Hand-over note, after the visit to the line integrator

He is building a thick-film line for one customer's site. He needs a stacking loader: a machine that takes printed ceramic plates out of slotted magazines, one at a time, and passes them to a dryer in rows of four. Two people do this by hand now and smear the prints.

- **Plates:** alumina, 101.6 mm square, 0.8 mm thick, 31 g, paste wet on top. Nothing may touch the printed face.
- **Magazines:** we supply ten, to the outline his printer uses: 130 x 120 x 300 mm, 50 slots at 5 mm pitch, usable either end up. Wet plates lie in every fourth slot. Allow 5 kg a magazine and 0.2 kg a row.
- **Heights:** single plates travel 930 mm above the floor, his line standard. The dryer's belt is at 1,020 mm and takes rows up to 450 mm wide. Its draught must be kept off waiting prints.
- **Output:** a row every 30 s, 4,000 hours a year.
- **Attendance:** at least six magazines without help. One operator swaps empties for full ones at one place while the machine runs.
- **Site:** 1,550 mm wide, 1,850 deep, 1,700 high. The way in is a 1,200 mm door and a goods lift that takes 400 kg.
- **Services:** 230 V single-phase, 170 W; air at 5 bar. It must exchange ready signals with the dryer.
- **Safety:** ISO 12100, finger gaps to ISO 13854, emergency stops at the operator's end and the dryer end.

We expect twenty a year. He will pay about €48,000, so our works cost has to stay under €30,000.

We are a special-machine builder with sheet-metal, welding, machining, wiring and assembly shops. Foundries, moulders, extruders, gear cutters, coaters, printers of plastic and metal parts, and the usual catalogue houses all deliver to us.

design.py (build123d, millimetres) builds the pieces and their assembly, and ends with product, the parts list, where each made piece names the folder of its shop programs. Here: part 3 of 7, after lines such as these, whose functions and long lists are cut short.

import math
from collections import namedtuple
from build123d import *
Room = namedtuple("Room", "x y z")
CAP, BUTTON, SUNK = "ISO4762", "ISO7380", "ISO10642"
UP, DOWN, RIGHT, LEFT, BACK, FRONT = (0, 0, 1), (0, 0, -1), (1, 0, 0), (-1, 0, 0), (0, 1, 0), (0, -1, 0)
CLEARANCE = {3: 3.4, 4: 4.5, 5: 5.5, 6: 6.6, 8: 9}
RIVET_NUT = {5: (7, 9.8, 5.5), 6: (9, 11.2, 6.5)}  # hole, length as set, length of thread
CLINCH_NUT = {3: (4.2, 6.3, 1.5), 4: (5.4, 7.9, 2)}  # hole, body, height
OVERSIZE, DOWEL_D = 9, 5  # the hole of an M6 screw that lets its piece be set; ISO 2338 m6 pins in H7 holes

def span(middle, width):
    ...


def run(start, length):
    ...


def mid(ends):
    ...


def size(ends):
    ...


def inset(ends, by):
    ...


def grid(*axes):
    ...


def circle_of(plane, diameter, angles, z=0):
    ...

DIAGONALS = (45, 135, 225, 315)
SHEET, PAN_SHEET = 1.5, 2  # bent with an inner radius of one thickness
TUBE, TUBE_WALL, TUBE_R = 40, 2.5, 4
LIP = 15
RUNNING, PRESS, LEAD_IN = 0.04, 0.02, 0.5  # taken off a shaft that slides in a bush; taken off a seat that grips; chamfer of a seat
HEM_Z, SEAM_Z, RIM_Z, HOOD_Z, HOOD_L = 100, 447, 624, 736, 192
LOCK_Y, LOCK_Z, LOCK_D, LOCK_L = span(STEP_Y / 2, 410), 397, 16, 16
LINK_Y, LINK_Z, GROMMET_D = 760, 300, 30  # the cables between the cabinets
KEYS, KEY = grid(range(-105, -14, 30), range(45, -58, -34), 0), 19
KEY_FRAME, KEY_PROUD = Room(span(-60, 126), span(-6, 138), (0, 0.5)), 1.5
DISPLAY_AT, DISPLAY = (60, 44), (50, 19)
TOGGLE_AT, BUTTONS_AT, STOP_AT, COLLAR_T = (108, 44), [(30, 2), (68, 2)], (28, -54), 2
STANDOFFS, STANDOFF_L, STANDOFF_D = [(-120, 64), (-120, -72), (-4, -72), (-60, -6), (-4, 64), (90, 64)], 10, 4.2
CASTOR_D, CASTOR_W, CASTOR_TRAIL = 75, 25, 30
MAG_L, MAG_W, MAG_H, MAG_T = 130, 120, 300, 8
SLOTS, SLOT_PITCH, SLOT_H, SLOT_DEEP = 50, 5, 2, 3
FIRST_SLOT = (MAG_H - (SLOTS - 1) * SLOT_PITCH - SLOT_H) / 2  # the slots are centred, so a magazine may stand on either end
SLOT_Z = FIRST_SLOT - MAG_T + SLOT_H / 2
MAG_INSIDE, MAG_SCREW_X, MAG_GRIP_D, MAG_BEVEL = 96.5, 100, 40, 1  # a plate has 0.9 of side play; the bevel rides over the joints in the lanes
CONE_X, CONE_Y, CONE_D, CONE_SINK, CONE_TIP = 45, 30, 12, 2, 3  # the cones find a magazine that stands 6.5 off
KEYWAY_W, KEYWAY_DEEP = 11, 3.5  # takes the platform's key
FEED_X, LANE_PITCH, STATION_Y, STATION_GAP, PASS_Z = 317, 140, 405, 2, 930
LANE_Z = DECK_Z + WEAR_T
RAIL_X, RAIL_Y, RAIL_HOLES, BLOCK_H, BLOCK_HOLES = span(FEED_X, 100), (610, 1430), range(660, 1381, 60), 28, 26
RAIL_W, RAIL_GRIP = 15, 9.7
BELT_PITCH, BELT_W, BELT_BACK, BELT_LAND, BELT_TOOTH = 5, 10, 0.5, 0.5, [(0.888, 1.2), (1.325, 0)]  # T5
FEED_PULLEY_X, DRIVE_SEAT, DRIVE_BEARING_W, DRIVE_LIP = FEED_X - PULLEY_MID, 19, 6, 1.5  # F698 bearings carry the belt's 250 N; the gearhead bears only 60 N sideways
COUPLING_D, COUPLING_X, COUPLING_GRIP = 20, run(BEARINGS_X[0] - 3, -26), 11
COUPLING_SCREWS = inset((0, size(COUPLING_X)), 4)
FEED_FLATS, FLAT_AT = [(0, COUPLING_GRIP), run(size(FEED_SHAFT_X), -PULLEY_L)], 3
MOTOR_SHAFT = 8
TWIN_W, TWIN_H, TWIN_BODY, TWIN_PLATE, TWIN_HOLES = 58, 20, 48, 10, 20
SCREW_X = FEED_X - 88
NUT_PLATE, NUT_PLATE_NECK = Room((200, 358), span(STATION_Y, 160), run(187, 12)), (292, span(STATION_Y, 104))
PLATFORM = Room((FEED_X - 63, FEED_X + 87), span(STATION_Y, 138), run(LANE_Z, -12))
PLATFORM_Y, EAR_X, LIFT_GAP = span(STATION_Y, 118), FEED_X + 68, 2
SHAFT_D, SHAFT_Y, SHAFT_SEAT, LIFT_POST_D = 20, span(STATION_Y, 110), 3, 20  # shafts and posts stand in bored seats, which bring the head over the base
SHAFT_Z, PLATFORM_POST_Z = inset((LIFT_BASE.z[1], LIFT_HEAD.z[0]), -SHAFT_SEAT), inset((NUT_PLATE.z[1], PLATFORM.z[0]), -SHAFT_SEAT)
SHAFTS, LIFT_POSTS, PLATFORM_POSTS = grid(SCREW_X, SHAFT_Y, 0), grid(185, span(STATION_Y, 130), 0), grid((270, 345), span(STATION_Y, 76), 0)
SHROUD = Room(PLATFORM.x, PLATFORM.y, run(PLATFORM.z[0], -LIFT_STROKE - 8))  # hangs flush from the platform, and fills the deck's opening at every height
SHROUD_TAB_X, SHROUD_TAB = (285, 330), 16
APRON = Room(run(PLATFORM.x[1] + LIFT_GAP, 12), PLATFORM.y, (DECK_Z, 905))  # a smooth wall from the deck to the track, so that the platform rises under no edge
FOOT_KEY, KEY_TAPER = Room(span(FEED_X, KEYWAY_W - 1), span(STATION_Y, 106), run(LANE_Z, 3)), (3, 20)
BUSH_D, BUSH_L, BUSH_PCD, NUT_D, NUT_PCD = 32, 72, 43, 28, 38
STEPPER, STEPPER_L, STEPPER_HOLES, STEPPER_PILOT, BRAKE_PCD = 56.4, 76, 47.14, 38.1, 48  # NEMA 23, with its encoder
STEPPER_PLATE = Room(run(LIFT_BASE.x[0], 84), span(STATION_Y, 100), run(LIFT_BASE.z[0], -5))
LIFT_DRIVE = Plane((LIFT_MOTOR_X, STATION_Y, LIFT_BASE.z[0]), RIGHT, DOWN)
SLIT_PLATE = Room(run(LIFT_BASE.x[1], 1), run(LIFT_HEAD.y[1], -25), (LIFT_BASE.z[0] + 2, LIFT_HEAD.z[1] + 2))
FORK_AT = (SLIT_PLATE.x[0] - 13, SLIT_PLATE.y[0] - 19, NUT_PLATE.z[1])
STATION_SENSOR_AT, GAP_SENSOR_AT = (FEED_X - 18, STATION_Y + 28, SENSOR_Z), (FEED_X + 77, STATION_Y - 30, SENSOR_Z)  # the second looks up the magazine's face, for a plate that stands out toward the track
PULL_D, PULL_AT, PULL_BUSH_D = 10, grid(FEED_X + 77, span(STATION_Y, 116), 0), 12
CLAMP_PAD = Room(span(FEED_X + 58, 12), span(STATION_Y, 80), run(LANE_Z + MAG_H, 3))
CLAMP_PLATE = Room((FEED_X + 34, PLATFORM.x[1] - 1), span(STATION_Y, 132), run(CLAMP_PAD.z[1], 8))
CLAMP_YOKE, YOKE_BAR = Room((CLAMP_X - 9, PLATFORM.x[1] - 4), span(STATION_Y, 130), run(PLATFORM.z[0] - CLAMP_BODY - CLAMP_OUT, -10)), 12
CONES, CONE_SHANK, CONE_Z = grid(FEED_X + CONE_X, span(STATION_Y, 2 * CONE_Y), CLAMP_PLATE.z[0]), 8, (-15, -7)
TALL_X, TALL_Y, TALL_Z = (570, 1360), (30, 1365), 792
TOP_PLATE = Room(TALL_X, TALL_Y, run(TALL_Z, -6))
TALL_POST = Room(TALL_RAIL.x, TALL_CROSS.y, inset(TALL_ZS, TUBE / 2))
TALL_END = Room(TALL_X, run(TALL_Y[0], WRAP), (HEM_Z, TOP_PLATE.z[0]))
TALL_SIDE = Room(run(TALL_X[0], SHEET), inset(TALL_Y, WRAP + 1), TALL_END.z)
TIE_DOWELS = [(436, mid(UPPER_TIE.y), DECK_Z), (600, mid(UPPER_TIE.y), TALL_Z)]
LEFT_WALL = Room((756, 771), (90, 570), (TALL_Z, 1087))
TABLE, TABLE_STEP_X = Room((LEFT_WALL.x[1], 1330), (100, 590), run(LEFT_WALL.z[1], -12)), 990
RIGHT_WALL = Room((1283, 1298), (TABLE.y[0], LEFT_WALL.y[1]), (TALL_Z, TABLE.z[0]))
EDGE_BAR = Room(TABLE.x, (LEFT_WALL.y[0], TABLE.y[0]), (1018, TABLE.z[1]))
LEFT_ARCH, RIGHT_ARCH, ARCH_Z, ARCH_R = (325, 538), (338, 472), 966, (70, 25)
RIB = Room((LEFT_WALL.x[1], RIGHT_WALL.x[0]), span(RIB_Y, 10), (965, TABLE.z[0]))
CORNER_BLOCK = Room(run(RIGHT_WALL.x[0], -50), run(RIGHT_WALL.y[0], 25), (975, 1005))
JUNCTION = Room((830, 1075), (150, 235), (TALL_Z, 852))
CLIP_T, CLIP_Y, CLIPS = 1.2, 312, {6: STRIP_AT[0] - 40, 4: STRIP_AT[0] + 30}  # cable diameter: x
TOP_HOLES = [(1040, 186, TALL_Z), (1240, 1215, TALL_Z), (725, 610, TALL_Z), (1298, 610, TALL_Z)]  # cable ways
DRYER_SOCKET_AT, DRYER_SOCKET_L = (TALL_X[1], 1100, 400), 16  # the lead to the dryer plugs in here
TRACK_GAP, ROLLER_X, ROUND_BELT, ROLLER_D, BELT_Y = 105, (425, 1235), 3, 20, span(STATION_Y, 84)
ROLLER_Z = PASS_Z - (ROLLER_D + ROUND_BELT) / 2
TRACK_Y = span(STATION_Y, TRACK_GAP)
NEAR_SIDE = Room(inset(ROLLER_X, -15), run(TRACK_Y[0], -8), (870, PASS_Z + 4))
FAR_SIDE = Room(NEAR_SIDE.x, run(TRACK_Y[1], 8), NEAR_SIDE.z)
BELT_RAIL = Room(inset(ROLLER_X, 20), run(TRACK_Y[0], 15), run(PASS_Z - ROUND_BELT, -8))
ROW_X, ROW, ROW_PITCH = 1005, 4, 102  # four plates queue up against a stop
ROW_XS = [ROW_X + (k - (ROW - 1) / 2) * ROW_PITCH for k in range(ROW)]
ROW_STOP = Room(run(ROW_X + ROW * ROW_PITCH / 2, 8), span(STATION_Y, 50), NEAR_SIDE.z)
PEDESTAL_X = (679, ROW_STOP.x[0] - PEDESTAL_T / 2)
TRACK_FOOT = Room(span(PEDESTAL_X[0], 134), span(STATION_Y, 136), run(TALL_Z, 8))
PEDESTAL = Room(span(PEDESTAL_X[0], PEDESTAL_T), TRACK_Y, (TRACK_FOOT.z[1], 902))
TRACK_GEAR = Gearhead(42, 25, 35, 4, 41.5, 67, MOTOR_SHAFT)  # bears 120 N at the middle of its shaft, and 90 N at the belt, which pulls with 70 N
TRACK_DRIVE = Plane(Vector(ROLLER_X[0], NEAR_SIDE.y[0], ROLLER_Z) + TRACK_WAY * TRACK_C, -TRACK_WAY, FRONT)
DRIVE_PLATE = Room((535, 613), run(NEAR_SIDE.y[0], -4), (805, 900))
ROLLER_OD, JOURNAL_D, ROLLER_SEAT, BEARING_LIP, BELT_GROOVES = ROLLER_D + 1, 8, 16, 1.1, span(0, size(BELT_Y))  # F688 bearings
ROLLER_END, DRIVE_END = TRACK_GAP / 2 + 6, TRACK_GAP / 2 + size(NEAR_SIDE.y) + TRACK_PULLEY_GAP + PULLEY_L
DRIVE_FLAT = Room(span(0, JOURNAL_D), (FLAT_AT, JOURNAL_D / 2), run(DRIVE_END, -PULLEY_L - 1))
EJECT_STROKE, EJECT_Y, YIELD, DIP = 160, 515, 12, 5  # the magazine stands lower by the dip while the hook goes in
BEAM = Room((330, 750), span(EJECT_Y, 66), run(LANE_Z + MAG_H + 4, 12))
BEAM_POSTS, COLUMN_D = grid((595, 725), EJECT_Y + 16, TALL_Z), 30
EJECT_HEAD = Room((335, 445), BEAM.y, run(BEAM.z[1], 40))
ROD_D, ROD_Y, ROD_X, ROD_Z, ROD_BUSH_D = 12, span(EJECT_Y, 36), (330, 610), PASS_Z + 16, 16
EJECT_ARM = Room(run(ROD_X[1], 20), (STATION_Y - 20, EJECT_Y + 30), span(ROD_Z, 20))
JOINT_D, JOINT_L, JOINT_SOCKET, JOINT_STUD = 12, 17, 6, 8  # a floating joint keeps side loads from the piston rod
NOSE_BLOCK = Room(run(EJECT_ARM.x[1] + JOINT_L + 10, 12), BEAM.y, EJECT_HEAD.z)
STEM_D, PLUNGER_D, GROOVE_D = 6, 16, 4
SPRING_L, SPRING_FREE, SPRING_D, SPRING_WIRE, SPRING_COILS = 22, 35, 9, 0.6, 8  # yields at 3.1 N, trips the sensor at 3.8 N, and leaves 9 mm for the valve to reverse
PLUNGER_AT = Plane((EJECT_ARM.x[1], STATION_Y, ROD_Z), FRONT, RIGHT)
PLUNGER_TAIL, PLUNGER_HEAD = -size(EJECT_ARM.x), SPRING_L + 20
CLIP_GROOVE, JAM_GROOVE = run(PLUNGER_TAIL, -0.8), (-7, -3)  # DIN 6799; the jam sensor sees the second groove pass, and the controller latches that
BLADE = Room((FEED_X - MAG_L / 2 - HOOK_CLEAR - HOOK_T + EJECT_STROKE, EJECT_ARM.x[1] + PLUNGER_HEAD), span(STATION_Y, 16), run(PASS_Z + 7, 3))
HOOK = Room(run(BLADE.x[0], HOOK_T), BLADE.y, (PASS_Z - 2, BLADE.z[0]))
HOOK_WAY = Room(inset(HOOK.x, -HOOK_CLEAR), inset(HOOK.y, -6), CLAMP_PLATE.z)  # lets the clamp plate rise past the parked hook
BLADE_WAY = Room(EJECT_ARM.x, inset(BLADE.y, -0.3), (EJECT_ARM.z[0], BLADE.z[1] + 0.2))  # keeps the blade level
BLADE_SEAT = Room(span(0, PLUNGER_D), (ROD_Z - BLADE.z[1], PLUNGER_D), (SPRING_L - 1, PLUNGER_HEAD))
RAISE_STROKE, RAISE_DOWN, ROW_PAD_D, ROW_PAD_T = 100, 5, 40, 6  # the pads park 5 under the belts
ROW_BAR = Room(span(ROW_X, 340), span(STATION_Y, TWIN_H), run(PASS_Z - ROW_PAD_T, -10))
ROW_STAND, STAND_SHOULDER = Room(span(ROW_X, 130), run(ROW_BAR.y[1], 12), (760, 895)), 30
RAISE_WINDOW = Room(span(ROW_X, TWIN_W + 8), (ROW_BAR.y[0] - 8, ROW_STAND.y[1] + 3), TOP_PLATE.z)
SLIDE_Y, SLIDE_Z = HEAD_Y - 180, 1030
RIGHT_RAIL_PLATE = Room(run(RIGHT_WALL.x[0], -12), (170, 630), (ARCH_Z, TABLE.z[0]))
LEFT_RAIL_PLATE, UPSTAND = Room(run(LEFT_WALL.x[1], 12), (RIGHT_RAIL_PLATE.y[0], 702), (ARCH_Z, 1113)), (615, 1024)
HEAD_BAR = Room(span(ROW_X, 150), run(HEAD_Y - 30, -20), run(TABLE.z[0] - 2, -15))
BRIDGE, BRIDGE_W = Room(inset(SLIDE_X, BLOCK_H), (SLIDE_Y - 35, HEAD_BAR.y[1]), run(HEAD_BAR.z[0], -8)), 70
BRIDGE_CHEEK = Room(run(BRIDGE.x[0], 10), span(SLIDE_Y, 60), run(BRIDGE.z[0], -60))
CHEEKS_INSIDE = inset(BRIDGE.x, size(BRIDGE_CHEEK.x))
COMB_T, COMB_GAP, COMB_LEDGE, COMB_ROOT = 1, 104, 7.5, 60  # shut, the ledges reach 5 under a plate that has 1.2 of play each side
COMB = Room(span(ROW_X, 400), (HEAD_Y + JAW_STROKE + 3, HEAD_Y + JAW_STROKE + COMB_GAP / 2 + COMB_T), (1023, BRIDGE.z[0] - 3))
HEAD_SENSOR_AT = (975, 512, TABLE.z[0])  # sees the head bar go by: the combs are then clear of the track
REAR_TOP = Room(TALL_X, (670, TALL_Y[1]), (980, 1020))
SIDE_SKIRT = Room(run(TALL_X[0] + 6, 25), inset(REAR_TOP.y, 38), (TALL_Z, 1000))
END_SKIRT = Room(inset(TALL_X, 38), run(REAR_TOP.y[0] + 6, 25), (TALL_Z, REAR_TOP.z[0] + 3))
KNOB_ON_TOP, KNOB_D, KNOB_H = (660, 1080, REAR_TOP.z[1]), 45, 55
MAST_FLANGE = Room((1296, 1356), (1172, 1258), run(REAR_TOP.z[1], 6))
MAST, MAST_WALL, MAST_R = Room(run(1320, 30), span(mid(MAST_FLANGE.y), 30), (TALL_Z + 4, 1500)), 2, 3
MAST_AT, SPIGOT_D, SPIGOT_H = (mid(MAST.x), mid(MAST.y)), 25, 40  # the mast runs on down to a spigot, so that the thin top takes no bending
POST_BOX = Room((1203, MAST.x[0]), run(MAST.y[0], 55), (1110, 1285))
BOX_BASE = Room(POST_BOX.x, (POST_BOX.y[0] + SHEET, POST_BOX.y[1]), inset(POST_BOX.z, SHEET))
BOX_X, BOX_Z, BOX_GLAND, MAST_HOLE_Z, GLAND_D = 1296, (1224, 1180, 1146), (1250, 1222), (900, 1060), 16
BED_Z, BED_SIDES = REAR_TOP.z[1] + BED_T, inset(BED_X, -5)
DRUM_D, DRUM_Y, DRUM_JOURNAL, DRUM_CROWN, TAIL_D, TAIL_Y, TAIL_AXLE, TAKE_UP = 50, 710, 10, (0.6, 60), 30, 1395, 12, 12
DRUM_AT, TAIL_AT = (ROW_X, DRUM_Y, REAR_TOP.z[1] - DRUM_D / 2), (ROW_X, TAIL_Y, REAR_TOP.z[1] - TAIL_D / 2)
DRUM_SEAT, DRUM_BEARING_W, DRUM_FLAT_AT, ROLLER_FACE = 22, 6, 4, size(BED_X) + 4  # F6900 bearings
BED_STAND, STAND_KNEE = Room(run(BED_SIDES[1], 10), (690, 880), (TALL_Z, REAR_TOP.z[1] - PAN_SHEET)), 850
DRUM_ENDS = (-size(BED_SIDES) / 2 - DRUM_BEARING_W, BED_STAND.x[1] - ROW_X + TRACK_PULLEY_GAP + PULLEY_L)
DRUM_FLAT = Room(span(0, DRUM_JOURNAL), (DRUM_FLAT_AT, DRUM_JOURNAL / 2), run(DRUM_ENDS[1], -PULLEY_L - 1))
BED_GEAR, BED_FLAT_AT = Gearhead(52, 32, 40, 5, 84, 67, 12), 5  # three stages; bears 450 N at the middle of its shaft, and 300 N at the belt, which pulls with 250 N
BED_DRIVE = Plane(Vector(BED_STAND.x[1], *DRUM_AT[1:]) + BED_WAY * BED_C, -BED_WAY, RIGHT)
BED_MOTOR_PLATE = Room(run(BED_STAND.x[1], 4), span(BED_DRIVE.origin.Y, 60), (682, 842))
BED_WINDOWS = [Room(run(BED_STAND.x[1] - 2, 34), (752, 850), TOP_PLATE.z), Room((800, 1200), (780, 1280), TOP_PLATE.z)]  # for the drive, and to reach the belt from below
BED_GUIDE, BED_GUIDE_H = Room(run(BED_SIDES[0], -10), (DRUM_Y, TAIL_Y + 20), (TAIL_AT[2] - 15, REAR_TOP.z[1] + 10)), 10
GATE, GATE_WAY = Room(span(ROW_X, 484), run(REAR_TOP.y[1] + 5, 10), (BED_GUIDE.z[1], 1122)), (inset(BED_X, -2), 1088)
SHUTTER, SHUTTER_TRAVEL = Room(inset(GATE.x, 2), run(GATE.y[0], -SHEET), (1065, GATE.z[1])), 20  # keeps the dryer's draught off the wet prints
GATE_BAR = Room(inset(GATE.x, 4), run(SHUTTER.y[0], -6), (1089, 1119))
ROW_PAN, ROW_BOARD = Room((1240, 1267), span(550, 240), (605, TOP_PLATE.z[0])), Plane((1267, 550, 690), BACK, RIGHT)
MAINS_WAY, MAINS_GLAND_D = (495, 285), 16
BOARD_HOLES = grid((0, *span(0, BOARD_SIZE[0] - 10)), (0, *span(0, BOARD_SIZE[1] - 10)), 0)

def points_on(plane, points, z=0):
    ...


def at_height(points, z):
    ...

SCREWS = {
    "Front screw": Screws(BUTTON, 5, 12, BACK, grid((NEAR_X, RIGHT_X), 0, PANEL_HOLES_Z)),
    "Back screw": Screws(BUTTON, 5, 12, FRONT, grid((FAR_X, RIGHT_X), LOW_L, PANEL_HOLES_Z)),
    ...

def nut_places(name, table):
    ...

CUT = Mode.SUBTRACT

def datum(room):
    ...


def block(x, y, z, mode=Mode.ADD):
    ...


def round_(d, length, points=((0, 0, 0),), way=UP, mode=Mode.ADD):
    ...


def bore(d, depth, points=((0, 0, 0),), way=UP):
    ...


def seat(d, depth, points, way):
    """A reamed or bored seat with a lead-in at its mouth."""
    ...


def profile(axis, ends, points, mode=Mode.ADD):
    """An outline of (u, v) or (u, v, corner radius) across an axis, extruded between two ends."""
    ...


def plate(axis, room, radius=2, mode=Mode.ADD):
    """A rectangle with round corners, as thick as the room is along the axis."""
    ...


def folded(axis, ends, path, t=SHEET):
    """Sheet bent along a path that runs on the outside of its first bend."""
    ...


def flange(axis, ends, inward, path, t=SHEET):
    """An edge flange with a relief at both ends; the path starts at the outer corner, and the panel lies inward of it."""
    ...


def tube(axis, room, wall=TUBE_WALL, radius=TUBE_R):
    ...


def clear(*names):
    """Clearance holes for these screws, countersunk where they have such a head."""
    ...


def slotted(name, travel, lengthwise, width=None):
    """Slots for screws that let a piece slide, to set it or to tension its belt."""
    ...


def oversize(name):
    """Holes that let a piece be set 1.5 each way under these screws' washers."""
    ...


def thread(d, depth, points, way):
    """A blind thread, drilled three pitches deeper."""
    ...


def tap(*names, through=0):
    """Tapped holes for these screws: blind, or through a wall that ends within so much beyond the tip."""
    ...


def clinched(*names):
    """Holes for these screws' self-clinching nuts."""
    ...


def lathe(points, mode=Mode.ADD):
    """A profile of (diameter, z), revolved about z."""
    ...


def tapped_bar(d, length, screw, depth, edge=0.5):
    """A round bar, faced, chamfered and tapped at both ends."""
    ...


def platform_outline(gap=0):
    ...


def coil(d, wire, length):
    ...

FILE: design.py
def make_stepper_plate():
    with BuildPart() as mount, datum(STEPPER_PLATE):
        plate("z", STEPPER_PLATE, 3)
        bore(STEPPER_PILOT + 0.2, size(STEPPER_PLATE.z), [LIFT_DRIVE.origin], DOWN)
        slotted("Stepper plate screw", 6, RIGHT)
        tap("Stepper screw", through=1)
    return mount.part

def make_nut_plate():
    (x0, x1), (y0, y1), (x, (a, b)) = NUT_PLATE.x, NUT_PLATE.y, NUT_PLATE_NECK
    with BuildPart() as carrier, datum(NUT_PLATE):
        profile("z", NUT_PLATE.z, [(*p, 5) for p in [(x0, y0), (x, y0), (x, a), (x1, a), (x1, b), (x, b), (x, y1), (x0, y1)]])
        bore(NUT_D, size(NUT_PLATE.z), [(SCREW_X, STATION_Y, NUT_PLATE.z[0])])  # H7
        bore(BUSH_D, size(NUT_PLATE.z), at_height(SHAFTS, NUT_PLATE.z[0]))  # H7
        seat(LIFT_POST_D, SHAFT_SEAT, at_height(PLATFORM_POSTS, NUT_PLATE.z[1]), DOWN)  # H7
        clear("Nut plate screw")
        tap("Ball nut screw", "Bush screw", "Fork screw", through=8)
    return carrier.part


def make_guide_shaft():
    return tapped_bar(SHAFT_D, size(SHAFT_Z), 8, 20, 1)


def make_platform():  # PTFE-coated, so that the cones slide a magazine rather than tip it
    thick = size(PLATFORM.z)
    with BuildPart() as platform, datum(PLATFORM):
        profile("z", PLATFORM.z, platform_outline())
        seat(LIFT_POST_D, SHAFT_SEAT, at_height(PLATFORM_POSTS, PLATFORM.z[0]), UP)  # H7
        seat(PULL_BUSH_D - PRESS, thick, at_height(PULL_AT, PLATFORM.z[0]), UP)  # H7
        bore(12, thick, at_height([STATION_SENSOR_AT], PLATFORM.z[0]))  # M12 x 1
        bore(8, thick, at_height([GAP_SENSOR_AT], PLATFORM.z[0]))  # M8 x 1
        clear("Platform screw", "Clamp cylinder screw")
        tap("Shroud screw")
        tap("Foot key screw", through=thick)
    return platform.part


def make_foot_key():
    (x0, x1), (y0, y1), (across, along) = FOOT_KEY.x, FOOT_KEY.y, KEY_TAPER
    with BuildPart() as key, datum(FOOT_KEY):
        profile("z", FOOT_KEY.z, [(x0 + across, y0), (x1 - across, y0), (x1, y0 + along), (x1, y1 - along), (x1 - across, y1), (x0 + across, y1), (x0, y1 - along), (x0, y0 + along)])
        clear("Foot key screw")
    return key.part


def shroud_side(k):
    side, ear, inward = PLATFORM_Y[k], SHROUD.y[k], (1, -1)[k]
    with BuildPart() as sheet, datum(SHROUD):
        folded("z", SHROUD.z, [(SHROUD.x[0], STATION_Y), (SHROUD.x[0], side), (EAR_X, side), (EAR_X, ear)])
        flange("x", SHROUD_TAB_X, (0, -1), [(side, SHROUD.z[1]), (side + inward * SHROUD_TAB, SHROUD.z[1])])
        clear("Shroud screw")
    return sheet.part


def make_near_shroud():
    return shroud_side(0)


def make_far_shroud():
    return shroud_side(1)


def make_shroud_back():
    x0, x1, (y0, y1) = EAR_X + SHEET, SHROUD.x[1], SHROUD.y
    with BuildPart() as sheet, datum(SHROUD):
        folded("z", SHROUD.z, [(x0, y0), (x1, y0), (x1, y1), (x0, y1)])
    return sheet.part


def make_apron():
    with BuildPart() as apron, datum(APRON):
        plate("x", APRON)
        tap("Apron screw")
    return apron.part


def make_slit_plate():
    first = FORK_AT[2] + 4 + PASS_Z - LANE_Z - FIRST_SLOT
    with BuildPart() as strip, datum(SLIT_PLATE):
        plate("x", SLIT_PLATE)
        with Locations(*grid(mid(SLIT_PLATE.x), SLIT_PLATE.y[0] + 6, [first - k * SLOT_PITCH for k in range(SLOTS)])):
            Box(size(SLIT_PLATE.x), 6, 1.5, mode=CUT)
        slotted("Slit plate screw", 4, UP)  # sets the slots to the track
    return strip.part


def make_clamp_yoke():
    (x0, x1), (y0, y1), (a, b), x = CLAMP_YOKE.x, CLAMP_YOKE.y, span(STATION_Y, 24), CLAMP_YOKE.x[1] - YOKE_BAR
    with BuildPart() as yoke, datum(CLAMP_YOKE):
        profile("z", CLAMP_YOKE.z, [(*p, 3) for p in [(x0, a), (x, a), (x, y0), (x1, y0), (x1, y1), (x, y1), (x, b), (x0, b)]])
        clear("Yoke screw", "Pull rod screw")
    return yoke.part


def make_pull_rod():
    return tapped_bar(PULL_D - RUNNING, CLAMP_PLATE.z[0] - CLAMP_YOKE.z[1], 5, 12)


def make_clamp_plate():
    with BuildPart() as jaw, datum(CLAMP_PLATE):
        plate("z", CLAMP_PLATE, 4)
        plate("z", HOOK_WAY, 4, CUT)
        seat(CONE_SHANK, size(CLAMP_PLATE.z), CONES, UP)  # H7
        clear("Clamp plate screw")
    return jaw.part


def make_clamp_pad():
    with BuildPart() as pad, datum(CLAMP_PAD):
        plate("z", CLAMP_PAD)
    return pad.part


def make_cone():
    shank, d = CONE_SHANK + 0.03, CONE_D - 0.1  # pressed into the clamp plate
    with BuildPart() as cone:
        lathe([(0, CONE_Z[0]), (CONE_TIP, CONE_Z[0]), (d, CONE_Z[1]), (d, 0), (shank, 0), (shank, 7), (shank - 1, 7.5), (0, 7.5)])
    return cone.part


# Magazine
def make_magazine_side():
    high = MAG_H - 2 * MAG_T
    with BuildPart() as side:
        block(span(0, MAG_L), (0, MAG_T), (0, high))
        with Locations(*grid(0, SLOT_DEEP / 2, [SLOT_Z + k * SLOT_PITCH for k in range(SLOTS)])):
            Box(MAG_L, SLOT_DEEP, SLOT_H, mode=CUT)
        thread(4, 10, grid(span(0, MAG_SCREW_X), MAG_T / 2, 0), UP)
        thread(4, 10, grid(span(0, MAG_SCREW_X), MAG_T / 2, high), DOWN)
    return side.part


def make_magazine_end():
    with BuildPart() as end:
        plate("z", Room(span(0, MAG_L), span(0, MAG_W), (0, MAG_T)), 3)
        chamfer(end.edges().group_by(Axis.Z)[-1], MAG_BEVEL)
        bore(MAG_GRIP_D, MAG_T)
        block(span(0, KEYWAY_W), span(0, MAG_W), run(MAG_T, -KEYWAY_DEEP), CUT)
        with Locations(*grid(span(0, 2 * CONE_X), span(0, 2 * CONE_Y), MAG_T)):
            CounterSinkHole(CONE_D / 2, CONE_D / 2 + CONE_SINK, counter_sink_angle=90)
        with Locations(*grid(span(0, MAG_SCREW_X), span(0, MAG_INSIDE + MAG_T), MAG_T)):
            CounterSinkHole(CLEARANCE[4] / 2, 1.12 * 4, counter_sink_angle=90)
    return end.part


# Ejector
def make_beam():
    with BuildPart() as beam, datum(BEAM):
        plate("z", BEAM, 3)
        oversize("Beam screw")  # sets the blade to the magazine
        clear("Head screw", "Nose block screw")
        tap("Valve screw", through=8)
    return beam.part


def make_beam_post():
    return tapped_bar(COLUMN_D, BEAM.z[0] - TALL_Z, 6, 16, 1)


def make_ejector_head():
    with BuildPart() as head, datum(EJECT_HEAD):
        block(*EJECT_HEAD)
        for x, way in zip(EJECT_HEAD.x, (RIGHT, LEFT)):
            seat(ROD_BUSH_D - PRESS, size(EJECT_HEAD.x), grid(x, ROD_Y, ROD_Z), way)
        tap("Head screw")
    return head.part


def make_ejector_rod():
    return tapped_bar(ROD_D - RUNNING, size(ROD_X), 6, 14)


def make_ejector_arm():
    with BuildPart() as arm, datum(EJECT_ARM):
        block(*EJECT_ARM)
        seat(STEM_D, size(EJECT_ARM.x), [PLUNGER_AT.origin], LEFT)  # H7
        bore(5, STATION_Y - EJECT_ARM.y[0], [(mid(EJECT_ARM.x), EJECT_ARM.y[0], ROD_Z)], BACK)  # M5 x 0.5, jam sensor
        thread(4, JOINT_STUD + 2, [(EJECT_ARM.x[1], EJECT_Y, ROD_Z)], LEFT)  # floating joint
        block(*BLADE_WAY, CUT)
        clear("Arm screw")
    return arm.part


def make_nose_block():
    with BuildPart() as nose, datum(NOSE_BLOCK):
        block(*NOSE_BLOCK)
        bore(12, size(NOSE_BLOCK.x), [(NOSE_BLOCK.x[0], EJECT_Y, ROD_Z)], RIGHT)  # M12 x 1.25, ISO 6432 nose
        tap("Nose block screw")
    return nose.part


def make_plunger():
    stem, tail = STEM_D - RUNNING, PLUNGER_TAIL
    with BuildPart() as plunger:
        lathe([(0, tail - 4), (stem - 1, tail - 4), (stem, tail - 3.5), (stem, YIELD), (7.4, YIELD), (7.4, SPRING_L), (PLUNGER_D, SPRING_L), (PLUNGER_D, PLUNGER_HEAD), (0, PLUNGER_HEAD)])
        for a, b in (CLIP_GROOVE, JAM_GROOVE):
            lathe([(GROOVE_D, a), (STEM_D, a), (STEM_D, b), (GROOVE_D, b)], CUT)
        block(*BLADE_SEAT, CUT)
        with Locations(PLUNGER_AT.location.inverse()):
            tap("Blade screw")
    return plunger.part


def make_blade():
    with BuildPart() as blade, datum(BLADE):
        plate("z", BLADE, 1)
        clear("Blade screw", "Hook screw")
    return blade.part


def make_hook():
    with BuildPart() as hook, datum(HOOK):
        block(*HOOK)
        tap("Hook screw", through=3)
    return hook.part


def make_blade_spring():
    return coil(SPRING_D, SPRING_WIRE, SPRING_L)


# Track
def track_side(room, inner_y, outward):
    (x0, x1), (z0, z1), x, z = room.x, room.z, APRON.x[1] + 2, APRON.z[1] + 2
    profile("y", room.y, [(*p, 3) for p in [(x0, z), (x, z), (x, z0), (x1, z0), (x1, z1), (x0, z1)]])  # its nose reaches over the apron
    seat(ROLLER_SEAT - PRESS / 2, size(room.y), grid(ROLLER_X, inner_y, ROLLER_Z), outward)  # N7, light on the bearings' play


def make_near_track_side():
    with BuildPart() as side, datum(NEAR_SIDE):
        track_side(NEAR_SIDE, TRACK_Y[0], FRONT)
        clear("Near side screw", "Near rail screw")
        tap("Drive plate screw", "Track box screw", through=1)
    return side.part


def make_far_track_side():
    with BuildPart() as side, datum(FAR_SIDE):
        track_side(FAR_SIDE, TRACK_Y[1], BACK)
        clear("Far side screw", "Far rail screw")
    return side.part


def make_belt_rail():
    with BuildPart() as rail, datum(BELT_RAIL):
        block(*BELT_RAIL)
        tap("Near rail screw", through=8)
    return rail.part


def make_pedestal():
    with BuildPart() as pedestal, datum(PEDESTAL):
        block(*PEDESTAL)
        tap("Pedestal screw", "Near side screw", "Far side screw", "Eye screw")
        with Locations((-size(PEDESTAL_X), 0, 0)):  # one piece serves both places
            tap("Row stop screw", through=4)
    return pedestal.part


def make_track_foot():
    with BuildPart() as foot, datum(TRACK_FOOT):
        plate("z", TRACK_FOOT, 4)
        slotted("Track foot screw", 6, BACK, OVERSIZE)  # sets the track in line with the magazine
        clear("Pedestal screw")
    return foot.part


def roller(end):
    shoulder, rim_z = TRACK_GAP / 2 - BEARING_LIP, TRACK_GAP / 2 - 3
    lathe([(0, -ROLLER_END), (JOURNAL_D - 1, -ROLLER_END), (JOURNAL_D, 0.5 - ROLLER_END), (JOURNAL_D, -shoulder), (10, -shoulder), (10, -rim_z), (ROLLER_OD, -rim_z),
           (ROLLER_OD, rim_z), (10, rim_z), (10, shoulder), (JOURNAL_D, shoulder), (JOURNAL_D, end - 0.5), (JOURNAL_D - 1, end), (0, end)])
    with Locations(*grid(0, 0, BELT_GROOVES)):
        Torus(ROLLER_D / 2, ROUND_BELT / 2, mode=CUT)
    for z in BELT_GROOVES:
        a, b = span(z, ROUND_BELT)
        lathe([(ROLLER_D, a), (ROLLER_OD + 1, a), (ROLLER_OD + 1, b), (ROLLER_D, b)], CUT)


def make_drive_roller():
    with BuildPart() as drive:
        roller(DRIVE_END)
        block(*DRIVE_FLAT, CUT)  # for the set screw
    return drive.part


def make_idler_roller():
    with BuildPart() as idler:
        roller(ROLLER_END)
    return idler.part


def make_drive_plate():
    with BuildPart() as mount, datum(DRIVE_PLATE):
        plate("y", DRIVE_PLATE, 6)
        bore(TRACK_GEAR.boss + 0.2, size(DRIVE_PLATE.y), [TRACK_DRIVE.origin], FRONT)
        slotted("Drive plate screw", 6, RIGHT)
        clear("Track motor screw")
    return mount.part


# Tall cabinet and table
def make_tall_end_panel():
    (x0, x1), (y0, y1) = TALL_END.x, TALL_END.y
    with BuildPart() as panel, datum(TALL_END):
        folded("z", TALL_END.z, [(x0, y1), (x0, y0), (x1, y0), (x1, y1)])
        clear("Wrap left screw", "Wrap right screw")
    return panel.part


def tall_side(hole, at):
    with BuildPart() as panel, datum(TALL_SIDE):
        block(*TALL_SIDE)
        for y, inward in zip(TALL_SIDE.y, (1, -1)):
            flange("z", inset(TALL_POST.z, 4), (0, inward), [(TALL_X[0], y), (TALL_X[0] + LIP, y)])
        bore(hole, SHEET, [(TALL_X[0], *at)], RIGHT)
        clear("Tall left screw")
    return panel.part


def make_tall_left_panel():
    return tall_side(GROMMET_D, (LINK_Y, LINK_Z))


def make_tall_right_panel():
    return tall_side(MAINS_GLAND_D + 0.3, (sum(TALL_Y) - DRYER_SOCKET_AT[1], DRYER_SOCKET_AT[2]))  # the panel is turned half round


def make_top_plate():
    with BuildPart() as top, datum(TOP_PLATE):
        plate("z", TOP_PLATE, 3)
        bore(GROMMET_D, size(TOP_PLATE.z), TOP_HOLES, DOWN)  # cable ways
        for window in (RAISE_WINDOW, *BED_WINDOWS):
            plate("z", window, 3, CUT)
        bore(DOWEL_D, size(TOP_PLATE.z), TIE_DOWELS[1:], DOWN)  # H7
        clear("Top plate screw", "Wall foot screw", "Column screw", "Row stand screw", "Bed stand screw")
        tap("Junction screw", "Strip screw", "Clip screw", "Track foot screw", "Tie head screw", "Skirt screw", "Row pan screw", through=2)
    return top.part


def wall(room, arch):
    (y0, y1), (z0, z1), (a, b) = room.y, room.z, arch
    profile("x", room.x, [(y0, z0), (a, z0), (a, ARCH_Z, ARCH_R[0]), (b, ARCH_Z, ARCH_R[1]), (b, z0), (y1, z0), (y1, z1), (y0, z1)])
    tap("Wall foot screw")


def make_left_wall():
    with BuildPart() as left, datum(LEFT_WALL):
        wall(LEFT_WALL, LEFT_ARCH)
        clear("Left rib screw", "Left plate screw")
    return left.part


def make_right_wall():
    with BuildPart() as right, datum(RIGHT_WALL):
        wall(RIGHT_WALL, RIGHT_ARCH)
        clear("Right rib screw", "Right plate screw", "Corner block screw")
        tap("Wall top screw")
    return right.part


def make_corner_block():
    with BuildPart() as cleat, datum(CORNER_BLOCK):
        block(*CORNER_BLOCK)
        tap("Corner block screw")
    return cleat.part


def make_rib():
    with BuildPart() as rib, datum(RIB):
        block(*RIB)
        tap("Left rib screw", "Right rib screw", "Table screw")
    return rib.part


def make_table():
    (x0, x1), (y0, y1), step = TABLE.x, TABLE.y, LEFT_WALL.y[1]
    with BuildPart() as table, datum(TABLE):
        profile("z", TABLE.z, [(x0, y0), (x1, y0), (x1, y1), (TABLE_STEP_X, y1, 3), (TABLE_STEP_X, step, 3), (x0, step)])
        bore(12, size(TABLE.z), [HEAD_SENSOR_AT])  # M12 x 1
        clear("Table screw", "Wall top screw")
        tap("Edge bar screw")
    return table.part


def make_edge_bar():
    with BuildPart() as bar, datum(EDGE_BAR):
        block(*EDGE_BAR)
        clear("Edge bar screw")
    return bar.part


def make_junction_cover():
    (x0, x1), (z0, z1) = JUNCTION.x, JUNCTION.z
    with BuildPart() as cover, datum(JUNCTION):
        folded("y", inset(JUNCTION.y, 3 * SHEET), [(x0 - 18, z0), (x0 + SHEET, z0), (x0 + SHEET, z1 - SHEET), (x1 - SHEET, z1 - SHEET), (x1 - SHEET, z0), (x1 + 18, z0)])
        for y, inward, foot in zip(JUNCTION.y, (1, -1), (1, 22)):  # the cables leave under the back flange
            folded("x", inset(JUNCTION.x, 3 * SHEET), [(y + inward * 4 * SHEET, z1), (y, z1), (y, z0 + foot)])
        clear("Junction screw")
    return cover.part


# Row lift
def make_row_stop():
    with BuildPart() as stop, datum(ROW_STOP):
        plate("x", ROW_STOP, 3)
        clear("Row stop screw")
    return stop.part


def make_row_stand():
    (x0, x1), (z0, z1), (a, b), shoulder = ROW_STAND.x, ROW_STAND.z, span(ROW_X, TWIN_W), TALL_Z + STAND_SHOULDER
    with BuildPart() as stand, datum(ROW_STAND):
        profile("y", ROW_STAND.y, [(a, z0, 3), (b, z0, 3), (b, TALL_Z, 2), (x1, TALL_Z), (x1, shoulder, 3), (b, shoulder, 5), (b, z1, 3),
                                   (a, z1, 3), (a, shoulder, 5), (x0, shoulder, 3), (x0, TALL_Z), (a, TALL_Z, 2)])
        tap("Row stand screw")
        tap("Row cylinder screw", through=3)
    return stand.part


def make_row_bar():
    with BuildPart() as bar, datum(ROW_BAR):
        block(*ROW_BAR)
        clear("Row bar screw")
        tap("Row pad screw", through=3)
    return bar.part


def make_row_pad():
    with BuildPart() as pad:
        round_(ROW_PAD_D, ROW_PAD_T)
        with Locations((0, 0, ROW_PAD_T)):
            CounterSinkHole(CLEARANCE[4] / 2, 1.12 * 4, counter_sink_angle=90)
    return pad.part


# Row transfer
def make_left_rail_plate():
    (y0, y1), (z0, z1), (y, z), wall_end, low = LEFT_RAIL_PLATE.y, LEFT_RAIL_PLATE.z, UPSTAND, LEFT_WALL.y[1], SLIDE_Z - RAIL_W
    with BuildPart() as side, datum(LEFT_RAIL_PLATE):
        profile("x", LEFT_RAIL_PLATE.x, [(y0, z0, 3), (wall_end, z0, 3), (wall_end, low, 5), (y, low, 5), (y + 20, z, 5), (y1, z, 3), (y1, z1, 3), (y, z1, 3), (y, TABLE.z[0], 3), (y0, TABLE.z[0], 3)])
        tap("Left plate screw", "Left rail screw", through=3)
        clear("Island screw")
    return side.part


def make_right_rail_plate():
    with BuildPart() as side, datum(RIGHT_RAIL_PLATE):
        plate("x", RIGHT_RAIL_PLATE, 3)
        tap("Right plate screw", "Right rail screw", "Rodless screw", through=4)
    return side.part


def make_bridge_cheek():
    with BuildPart() as cheek, datum(BRIDGE_CHEEK):
        block(*BRIDGE_CHEEK)
        clear("Left cheek screw")
        with Locations((BRIDGE_CHEEK.x[0] - CHEEKS_INSIDE[1], 0, 0)):  # one piece serves either side
            clear("Slider screw")
        tap("Bridge screw")
    return cheek.part


def make_bridge():
    (x0, x1), (y0, y1), (a, b), y = inset(BRIDGE.x, -7), BRIDGE.y, HEAD_BAR.x, BRIDGE.y[0] + BRIDGE_W
    with BuildPart() as bridge, datum(BRIDGE):
        profile("z", BRIDGE.z, [(x0, y0, 3), (x1, y0, 3), (x1, y, 3), (b, y, 30), (b, y1, 3), (a, y1, 3), (a, y, 30), (x0, y, 3)])
        slotted("Bridge screw", 2, RIGHT, 5.8)  # takes up the distance between the rails
        clear("Head bar screw")
    return bridge.part


def make_head_bar():
    with BuildPart() as bar, datum(HEAD_BAR):
        block(*HEAD_BAR)
        clear("Gripper screw")
        tap("Head bar screw", through=4)
    return bar.part


def make_comb():
    (y0, y1), (z0, z1) = COMB.y, COMB.z
    with BuildPart() as comb, datum(COMB):
        folded("x", COMB.x, [(y0, z1), (y1, z1), (y1, z0), (y1 - COMB_LEDGE, z0)], COMB_T)
        for end, root in zip(COMB.x, span(ROW_X, COMB_ROOT)):
            profile("z", run(z1, -COMB_T), [(root, y0), (end, y0), (end, y1 - 12)][::1 if end > root else -1], CUT)
        for x in ROW_XS:  # the pads of the row lift pass here
            block(span(x, ROW_PAD_D + 8), COMB.y, run(z0, 8), CUT)
        clear("Comb screw")
    return comb.part


def make_row_pan():
    (x0, x1), (z0, z1) = ROW_PAN.x, ROW_PAN.z
    with BuildPart() as pan, datum(ROW_PAN):
        folded("y", ROW_PAN.y, [(x0, z1), (x1, z1), (x1, z0)], PAN_SHEET)
        bore(STANDOFF_D, PAN_SHEET, points_on(ROW_BOARD, BOARD_HOLES), LEFT)
        clear("Row pan screw")
    return pan.part


# Rear top
def make_rear_post():
    return tapped_bar(COLUMN_D, REAR_TOP.z[1] - PAN_SHEET - TALL_Z, 6, 16, 1)


def make_mast_spigot():
    return tapped_bar(SPIGOT_D, SPIGOT_H, 6, 16, 1)


def make_rear_top():
    (x0, x1), (y0, y1), (z0, z1) = REAR_TOP
    back = 2 * PAN_SHEET + 1
    with BuildPart() as top, datum(REAR_TOP):
        folded("y", inset(REAR_TOP.y, back), [(x0, z0), (x0, z1), (x1, z1), (x1, z0)], PAN_SHEET)
        folded("x", inset(REAR_TOP.x, back), [(y0, z0), (y0, z1), (y1, z1), (y1, z0)], PAN_SHEET)
        plate("z", Room((MAST.x[0] - 3, MAST.x[1] + 1), inset(MAST.y, -1), run(z1, -PAN_SHEET)), MAST_R, CUT)
        plate("z", Room(BED_SIDES, span(DRUM_Y, 32), run(z1, -PAN_SHEET)), 2, CUT)  # the belt comes up here
        block(BED_SIDES, run(y1, -PAN_SHEET), (z0, TAIL_AT[2] - 9), CUT)  # and runs back here
        clear("Rear top screw", "Knob screw", "Mast screw", "Bed guide screw")
    return top.part


def make_side_skirt():
    (x0, x1), (z0, z1) = SIDE_SKIRT.x, SIDE_SKIRT.z
    with BuildPart() as skirt, datum(SIDE_SKIRT):
        folded("y", SIDE_SKIRT.y, [(x0, z1), (x0, z0), (x1, z0)])
        block((x0 + 5, x1), span(2 * mid(REAR_TOP.y) - MAST_AT[1], SPIGOT_D + 5), run(z0, SHEET), CUT)  # way for the mast's spigot
        clinched("Left skirt screw")
        clear("Skirt screw")
    return skirt.part


def make_end_skirt():
    (y0, y1), (z0, z1) = END_SKIRT.y, END_SKIRT.z
    with BuildPart() as skirt, datum(END_SKIRT):
        folded("x", END_SKIRT.x, [(y0, z1), (y0, z0), (y1, z0)])
        clear("Skirt screw")
    return skirt.part


def make_knob():
    with BuildPart() as knob:
        lathe([(0, 0), (30, 0), (KNOB_D, KNOB_H - 22), (KNOB_D, KNOB_H - 4), (KNOB_D - 8, KNOB_H), (0, KNOB_H)])
        thread(6, 16, [(0, 0, 0)], UP)
    return knob.part


def make_mast_flange():
    with BuildPart() as foot, datum(MAST_FLANGE):
        plate("z", MAST_FLANGE, 4)
        plate("z", Room(MAST.x, MAST.y, MAST_FLANGE.z), MAST_R, CUT)  # eased to the tube at welding
        clear("Mast screw")
    return foot.part


def make_mast():
    with BuildPart() as mast, datum(MAST):
        tube("z", MAST, MAST_WALL, MAST_R)
        bore(GLAND_D, MAST_WALL, grid(MAST.x[0], mid(MAST.y), MAST_HOLE_Z), RIGHT)
        clear("Box screw")
        bore(9, MAST_WALL, [(MAST.x[1], y, z) for _, y, z in SCREWS["Box screw"].at], LEFT)  # way in for the box's screws
    return mast.part


def make_box_base():
    (x0, x1), (y0, y1), (z0, z1) = BOX_BASE
    with BuildPart() as base, datum(BOX_BASE):
        folded("z", BOX_BASE.z, [(x0, y0), (x0, y1), (x1, y1), (x1, y0)])
        for z, inward in ((z0, 1), (z1, -1)):
            flange("x", inset(BOX_BASE.x, 12), (0, inward), [(y1, z), (y1 - 18, z)])
            profile("x", BOX_BASE.x, [(y0, z), (y0 + SHEET, z), (y0, z + inward * SHEET)], CUT)
        clinched("Box screw", "Box top screw", "Box bottom screw")
    return base.part


def make_box_cover():
    (y0, y1), (z0, z1) = POST_BOX.y, POST_BOX.z
    with BuildPart() as cover, datum(POST_BOX):
        folded("x", POST_BOX.x, [(y1, z0), (y0, z0), (y0, z1), (y1, z1)])
        bore(16.2, SHEET, grid(BOX_X, y0, BOX_Z), BACK)
        bore(GLAND_D, SHEET, [(*BOX_GLAND, z0)])
        clear("Box top screw", "Box bottom screw")
    return cover.part


# Bed and gate
def make_bed_stand():
    (y0, y1), (z0, z1) = BED_STAND.y, BED_STAND.z
    with BuildPart() as stand, datum(BED_STAND):
        profile("x", BED_STAND.x, [(DRUM_Y, z0), (y1, z0), (y1, STAND_KNEE, 10), (DRUM_Y + 40, z1, 5), (y0, z1, 3), (y0, STAND_KNEE, 10)])
        for x, way in zip(BED_STAND.x, (RIGHT, LEFT)):
            seat(DRUM_SEAT - PRESS / 2, size(BED_STAND.x), [(x, *DRUM_AT[1:])], way)  # N7
        tap("Bed stand screw")
        tap("Bed plate screw", through=3)
    return stand.part


def make_drum():  # crowned, so that the belt runs in the middle
    shoulder, face, (crown, taper) = size(BED_SIDES) / 2 - DRIVE_LIP, ROLLER_FACE / 2, DRUM_CROWN

    def half(end):
        return [(DRUM_D, face - taper), (DRUM_D - crown, face), (DRUM_JOURNAL + 3, face), (DRUM_JOURNAL + 3, shoulder), (DRUM_JOURNAL, shoulder), (DRUM_JOURNAL, end - LEAD_IN), (DRUM_JOURNAL - 2 * LEAD_IN, end), (0, end)]

    with BuildPart() as drum:
        lathe([(d, -z) for d, z in half(-DRUM_ENDS[0])[::-1]] + half(DRUM_ENDS[1]))
        block(*DRUM_FLAT, CUT)  # for the set screw
    return drum.part


def make_bed_motor_plate():
    with BuildPart() as mount, datum(BED_MOTOR_PLATE):
        plate("x", BED_MOTOR_PLATE, 6)
        bore(BED_GEAR.boss + 0.2, size(BED_MOTOR_PLATE.x), [BED_DRIVE.origin], RIGHT)
        slotted("Bed plate screw", 6, UP)
        clear("Bed motor screw")
    return mount.part


def make_bed_guide():
    (y0, y1), (z0, z1), ear = BED_GUIDE.y, BED_GUIDE.z, REAR_TOP.y[1] + 2
    with BuildPart() as rail, datum(BED_GUIDE):
        profile("x", BED_GUIDE.x, [(y0, z1 - BED_GUIDE_H), (ear, z1 - BED_GUIDE_H, 2), (ear, z0, 2), (y1, z0, 8), (y1, z1, 8), (y0, z1, 5)])
        slotted("Left axle screw", TAKE_UP, BACK, 7.2)  # tensions and tracks the belt
        tap("Bed guide screw", through=3)
        clear("Gate screw")
    return rail.part


def make_gate():
    (x0, x1), (z0, z1), ((a, b), lintel) = GATE.x, GATE.z, GATE_WAY
    with BuildPart() as gate, datum(GATE):
        profile("y", GATE.y, [(x0, z0), (a, z0), (a, lintel, 4), (b, lintel, 4), (b, z0), (x1, z0), (x1, z1, 3), (x0, z1, 3)])
        tap("Gate screw")
        tap("Gate bar screw", through=3)
    return gate.part


def make_shutter():
    with BuildPart() as shutter, datum(SHUTTER):
        plate("y", SHUTTER, 3)
        slotted("Gate bar screw", SHUTTER_TRAVEL, UP)  # the bar clamps it at the height that is wanted
    return shutter.part


def make_gate_bar():
    with BuildPart() as bar, datum(GATE_BAR):
        block(*GATE_BAR)
        clear("Gate bar screw")
    return bar.part

# Bought parts
def hexagon(across, z, mode=Mode.ADD):
    radius = across / math.sqrt(3)
    profile("z", z, [(radius * math.cos(math.radians(a)), radius * math.sin(math.radians(a))) for a in range(0, 360, 60)], mode)


def screw(name):
    standard, d, length = SCREWS[name][:3]
    shank = [(0, -length), (0.8 * d, -length), (d, 0.1 * d - length)]
    with BuildPart() as part:
        if standard == CAP:
            head = {3: 5.5, 4: 7, 5: 8.5, 6: 10, 8: 13}[d]
            lathe([*shank, (d, 0), (head, 0), (head, 0.9 * d), (head - 0.2 * d, d), (0, d)])
            hexagon({3: 2.5, 4: 3, 5: 4, 6: 5, 8: 6}[d], (0.45 * d, d), CUT)
        elif standard == BUTTON:
            head = {3: 5.7, 4: 7.6, 5: 9.5, 6: 10.5}[d]
            lathe([*shank, (d, 0), (head, 0), (head, 0.08 * d), (0.9 * head, 0.22 * d), (0.5 * head, 0.55 * d), (0, 0.55 * d)])
            hexagon({3: 2, 4: 2.5, 5: 3, 6: 4}[d], (0.15 * d, d), CUT)
        else:
            lathe([*shank, (d, -0.62 * d), (2.24 * d, 0), (0, 0)])
            hexagon({3: 2, 4: 2.5, 5: 3, 6: 4, 8: 5}[d], (-0.44 * d, 0), CUT)
    return part.part


def screws(*names):
    one = screw(names[0])
    return [Plane(p, z_dir=-Vector(SCREWS[name].way)).location * one for name in names for p in SCREWS[name].at]


def revolved(*points):
    with BuildPart() as part:
        lathe(list(points))
    return part.part


def ring(inside, outside, z):
    return revolved((inside, z[0]), (outside, z[0]), (outside, z[1]), (inside, z[1]))


def inner_ring(d, outside, width):
    return ring(d, d + 0.32 * (outside - d), (0, width))


def outer_ring(d, outside, width, lip=0, flange_d=0):
    race, land = d + 0.32 * (outside - d) + 0.06, outside - 0.32 * (outside - d)
    foot = [(flange_d, 0), (flange_d, lip), (outside, lip)] if lip else [(outside, 0)]
    return revolved((race, 0.3), (land, 0.3), (land, 0), *foot, (outside, width), (land, width), (land, width - 0.3), (race, width - 0.3))


def nut(d, across, high):
    with BuildPart() as part:
        hexagon(across, (0, high))
        bore(d, high)
    return part.part


def rivet_nut(d):
    """As set: a small head flush in its countersink, and the neck folded behind the wall."""
    hole, length, threaded = RIVET_NUT[d]
    neck, collar, wall = hole - 1.4, 1.35 * hole, TUBE_WALL
    return revolved((neck, 0), (hole + 2 * LEAD_IN, 0), (hole, LEAD_IN), (hole, wall), (collar, wall), (collar, wall + 1), (hole, wall + 1), (hole, length), (d, length), (d, length - threaded), (neck, length - threaded))


def clinch_nut(d):
    hole, body, high = CLINCH_NUT[d]
    return revolved((d, -0.9), (hole, -0.9), (hole, 0), (body, 0), (body, high), (d, high))


def nuts(table, d, one):
    """One for each screw of this size in the table."""
    return [facing(p, SCREWS[name].way) * one for name in table if SCREWS[name].d == d for p in nut_places(name, table)]


def dowel(d, length):
    return revolved((0, 0), (0.8 * d, 0), (d, 0.1 * d), (d, length - 0.1 * d), (0.8 * d, length), (0, length))


def cable_gland():
    with BuildPart() as gland:
        lathe([(0, -8), (MAINS_GLAND_D, -8), (MAINS_GLAND_D, 20), (12, 25), (0, 25)])
        hexagon(19, (0, 3.5))
        hexagon(19, (5.5, 19))
        bore(6.1, 33, [(0, 0, -8)])
    return gland.part


def cable_clip(d):
    centre = [(0, -5, CLIP_T + d / 2)]
    with BuildPart() as band:
        round_(d + 2 * CLIP_T, 10, centre, BACK)
        block((1, d / 2 + 13), span(0, 10), (0, 2 * CLIP_T))
        bore(d + 0.1, 10, centre, BACK)
        bore(4.4, 2 * CLIP_T, [(d / 2 + 8, 0, 0)])
    return band.part


def coupling():
    with BuildPart() as hubs:
        round_(COUPLING_D, size(COUPLING_X))
        bore(MOTOR_SHAFT, size(COUPLING_X))
        bore(4, COUPLING_D, grid(0, 0, COUPLING_SCREWS), BACK)
    return hubs.part


def set_screw():
    with BuildPart() as part:
        lathe([(0, -5), (3.1, -5), (4, -4.5), (4, 0), (0, 0)])
        hexagon(2, (-2.3, 0), CUT)
    return part.part


def castor_fork():
    axle_z = CASTOR_D / 2 - HEM_Z
    with BuildPart() as fork:
        lathe([(0, -18), (44, -18), (44, -5), (38, 0), (12, 0), (12, 25), (0, 25)])
        for y in (run(14.5, 2.5), run(-14.5, -2.5)):
            profile("y", y, [(-14, -16), (14, -16), (CASTOR_TRAIL + 14, axle_z - 9, 7), (CASTOR_TRAIL - 8, axle_z - 9, 7)])
        round_(8, 42, [(CASTOR_TRAIL, -21, axle_z)], BACK)
    return fork.part


def castor_wheel():
    with BuildPart() as wheel:
        with Locations(Plane((CASTOR_TRAIL, 0, CASTOR_D / 2 - HEM_Z), z_dir=BACK).location):
            Cylinder(CASTOR_D / 2, CASTOR_W)
            fillet(wheel.edges().filter_by(GeomType.CIRCLE), 5)
            Cylinder(10, 28.6)
            Cylinder(4.05, 30, mode=CUT)
    return wheel.part


def lock_cam():
    with BuildPart() as cam:
        hexagon(19, (-SHEET - 4, -SHEET))
        round_(18, LOCK_L - SHEET, [(0, 0, -LOCK_L)])
        profile("z", run(-LOCK_L, -2), [(-9, -8, 4), (32, -8, 4), (32, 8, 4), (-9, 8, 4)])
        bore(LOCK_D, LOCK_L - SHEET, [(0, 0, -LOCK_L)])
    return cam.part


def lock_barrel():
    with BuildPart() as barrel:
        lathe([(0, -LOCK_L), (LOCK_D, -LOCK_L), (LOCK_D, 0), (20, 0), (20, 1.5), (17, 3), (0, 3)])
        block(span(0, 2), span(0, 8), (-3, 3), CUT)
    return barrel.part


def push_button(d):
    return revolved((0, -28), (d - 2, -28), (d - 2, -16), (d, -16), (d, 0), (d + 4, 0), (d + 4, 4), (d, 4), (d, 9), (d - 2, 10), (0, 10))


def square_button(d):
    with BuildPart() as button:
        add(push_button(d))
        plate("z", Room(span(0, d + 6), span(0, d + 6), (0, 5)), 1)
    return button.part


def mushroom():
    return revolved((0, -34), (14, -34), (14, -16), (16, -16), (16, 0), (22, 0), (22, 10), (30, 12), (30, 19), (20, 24), (0, 25))


def stop_collar():
    return revolved((16.2, 0), (44, 0), (44, 10), (40, 13), (34, 13), (34, COLLAR_T), (16.2, COLLAR_T))


def panel_socket():
    return revolved((0, -DRYER_SOCKET_L), (MAINS_GLAND_D, -DRYER_SOCKET_L), (MAINS_GLAND_D, 0), (20, 0), (20, 3), (12, 3), (12, -6), (8.5, -6), (8.5, 2), (0, 2))


def key_switch():
    with BuildPart() as key:
        block(span(0, 12), span(0, 12), (0, 5))
        plate("z", Room(span(0, KEY), span(0, KEY), (5, STANDOFF_L + KEY_PROUD)))
        chamfer(key.edges().group_by(Axis.Z)[-1], 1)
    return key.part


def display():
    with BuildPart() as digits:
        plate("z", Room(span(0, DISPLAY[0]), span(0, DISPLAY[1]), (0, STANDOFF_L)), 1)
    return digits.part


def grommet(hole, panel):
    rim, lip = hole + 4, hole + (4 if hole > GLAND_D else 2)
    return revolved((hole - 6, -2), (hole, -2), (rim, -0.5), (rim, 0), (hole, 0), (hole, panel), (lip, panel), (lip, panel + 0.5), (hole - 1, panel + 2), (hole - 6, panel + 2))


def profile_rail(ends, places):
    with BuildPart() as rail:
        half = [(7.5, 0), (7.5, -4), (5.5, -6), (5.5, -9), (7.5, -11), (7.5, -15)]
        profile("y", (0, size(ends)), half + [(-x, z) for x, z in half[::-1]])
        holes = grid(0, [y - ends[0] for y in places], -15)
        bore(4.5, 15, holes)
        bore(7.5, 15 - RAIL_GRIP, holes)
    return rail.part


def rail_block():
    with BuildPart() as slider:
        block(span(0, 34), span(0, 39.4), (-BLOCK_H, -4.3))
        block(span(0, 33), span(0, 61.4), (1 - BLOCK_H, -4.3))
        half = [(7.55, -4), (5.55, -6), (5.55, -9), (7.55, -11), (7.55, -15.05)]
        profile("y", span(0, 62), half + [(-x, z) for x, z in half[::-1]], CUT)
        bore(4, 6, grid(span(0, BLOCK_HOLES), span(0, BLOCK_HOLES), -BLOCK_H))
    return slider.part


def gear_motor(gear):
    d, rear = gear.d, -gear.length - gear.motor
    with BuildPart() as motor:
        lathe([(0, rear), (d - 3, rear), (d - 0.4, rear + 1.5), (d - 0.4, -gear.length), (d, -gear.length), (d, 0), (gear.boss, 0), (gear.boss, 2.5), (gear.shaft + 0.1, 2.5), (gear.shaft + 0.1, -10), (0, -10)])
        bore(gear.screw, gear.screw + 4, circle_of(Plane.XY, gear.pcd, DIAGONALS), DOWN)
    return motor.part


def flat_shaft(z, *flats, d=MOTOR_SHAFT, flat_at=FLAT_AT):
    with BuildPart() as shaft:
        round_(d, size(z), [(0, 0, z[0])])
        for flat in flats:
            block(span(0, d), (flat_at, d / 2), flat, CUT)
    return shaft.part


def pitch_radius(teeth):
    return teeth * BELT_PITCH / (2 * math.pi)
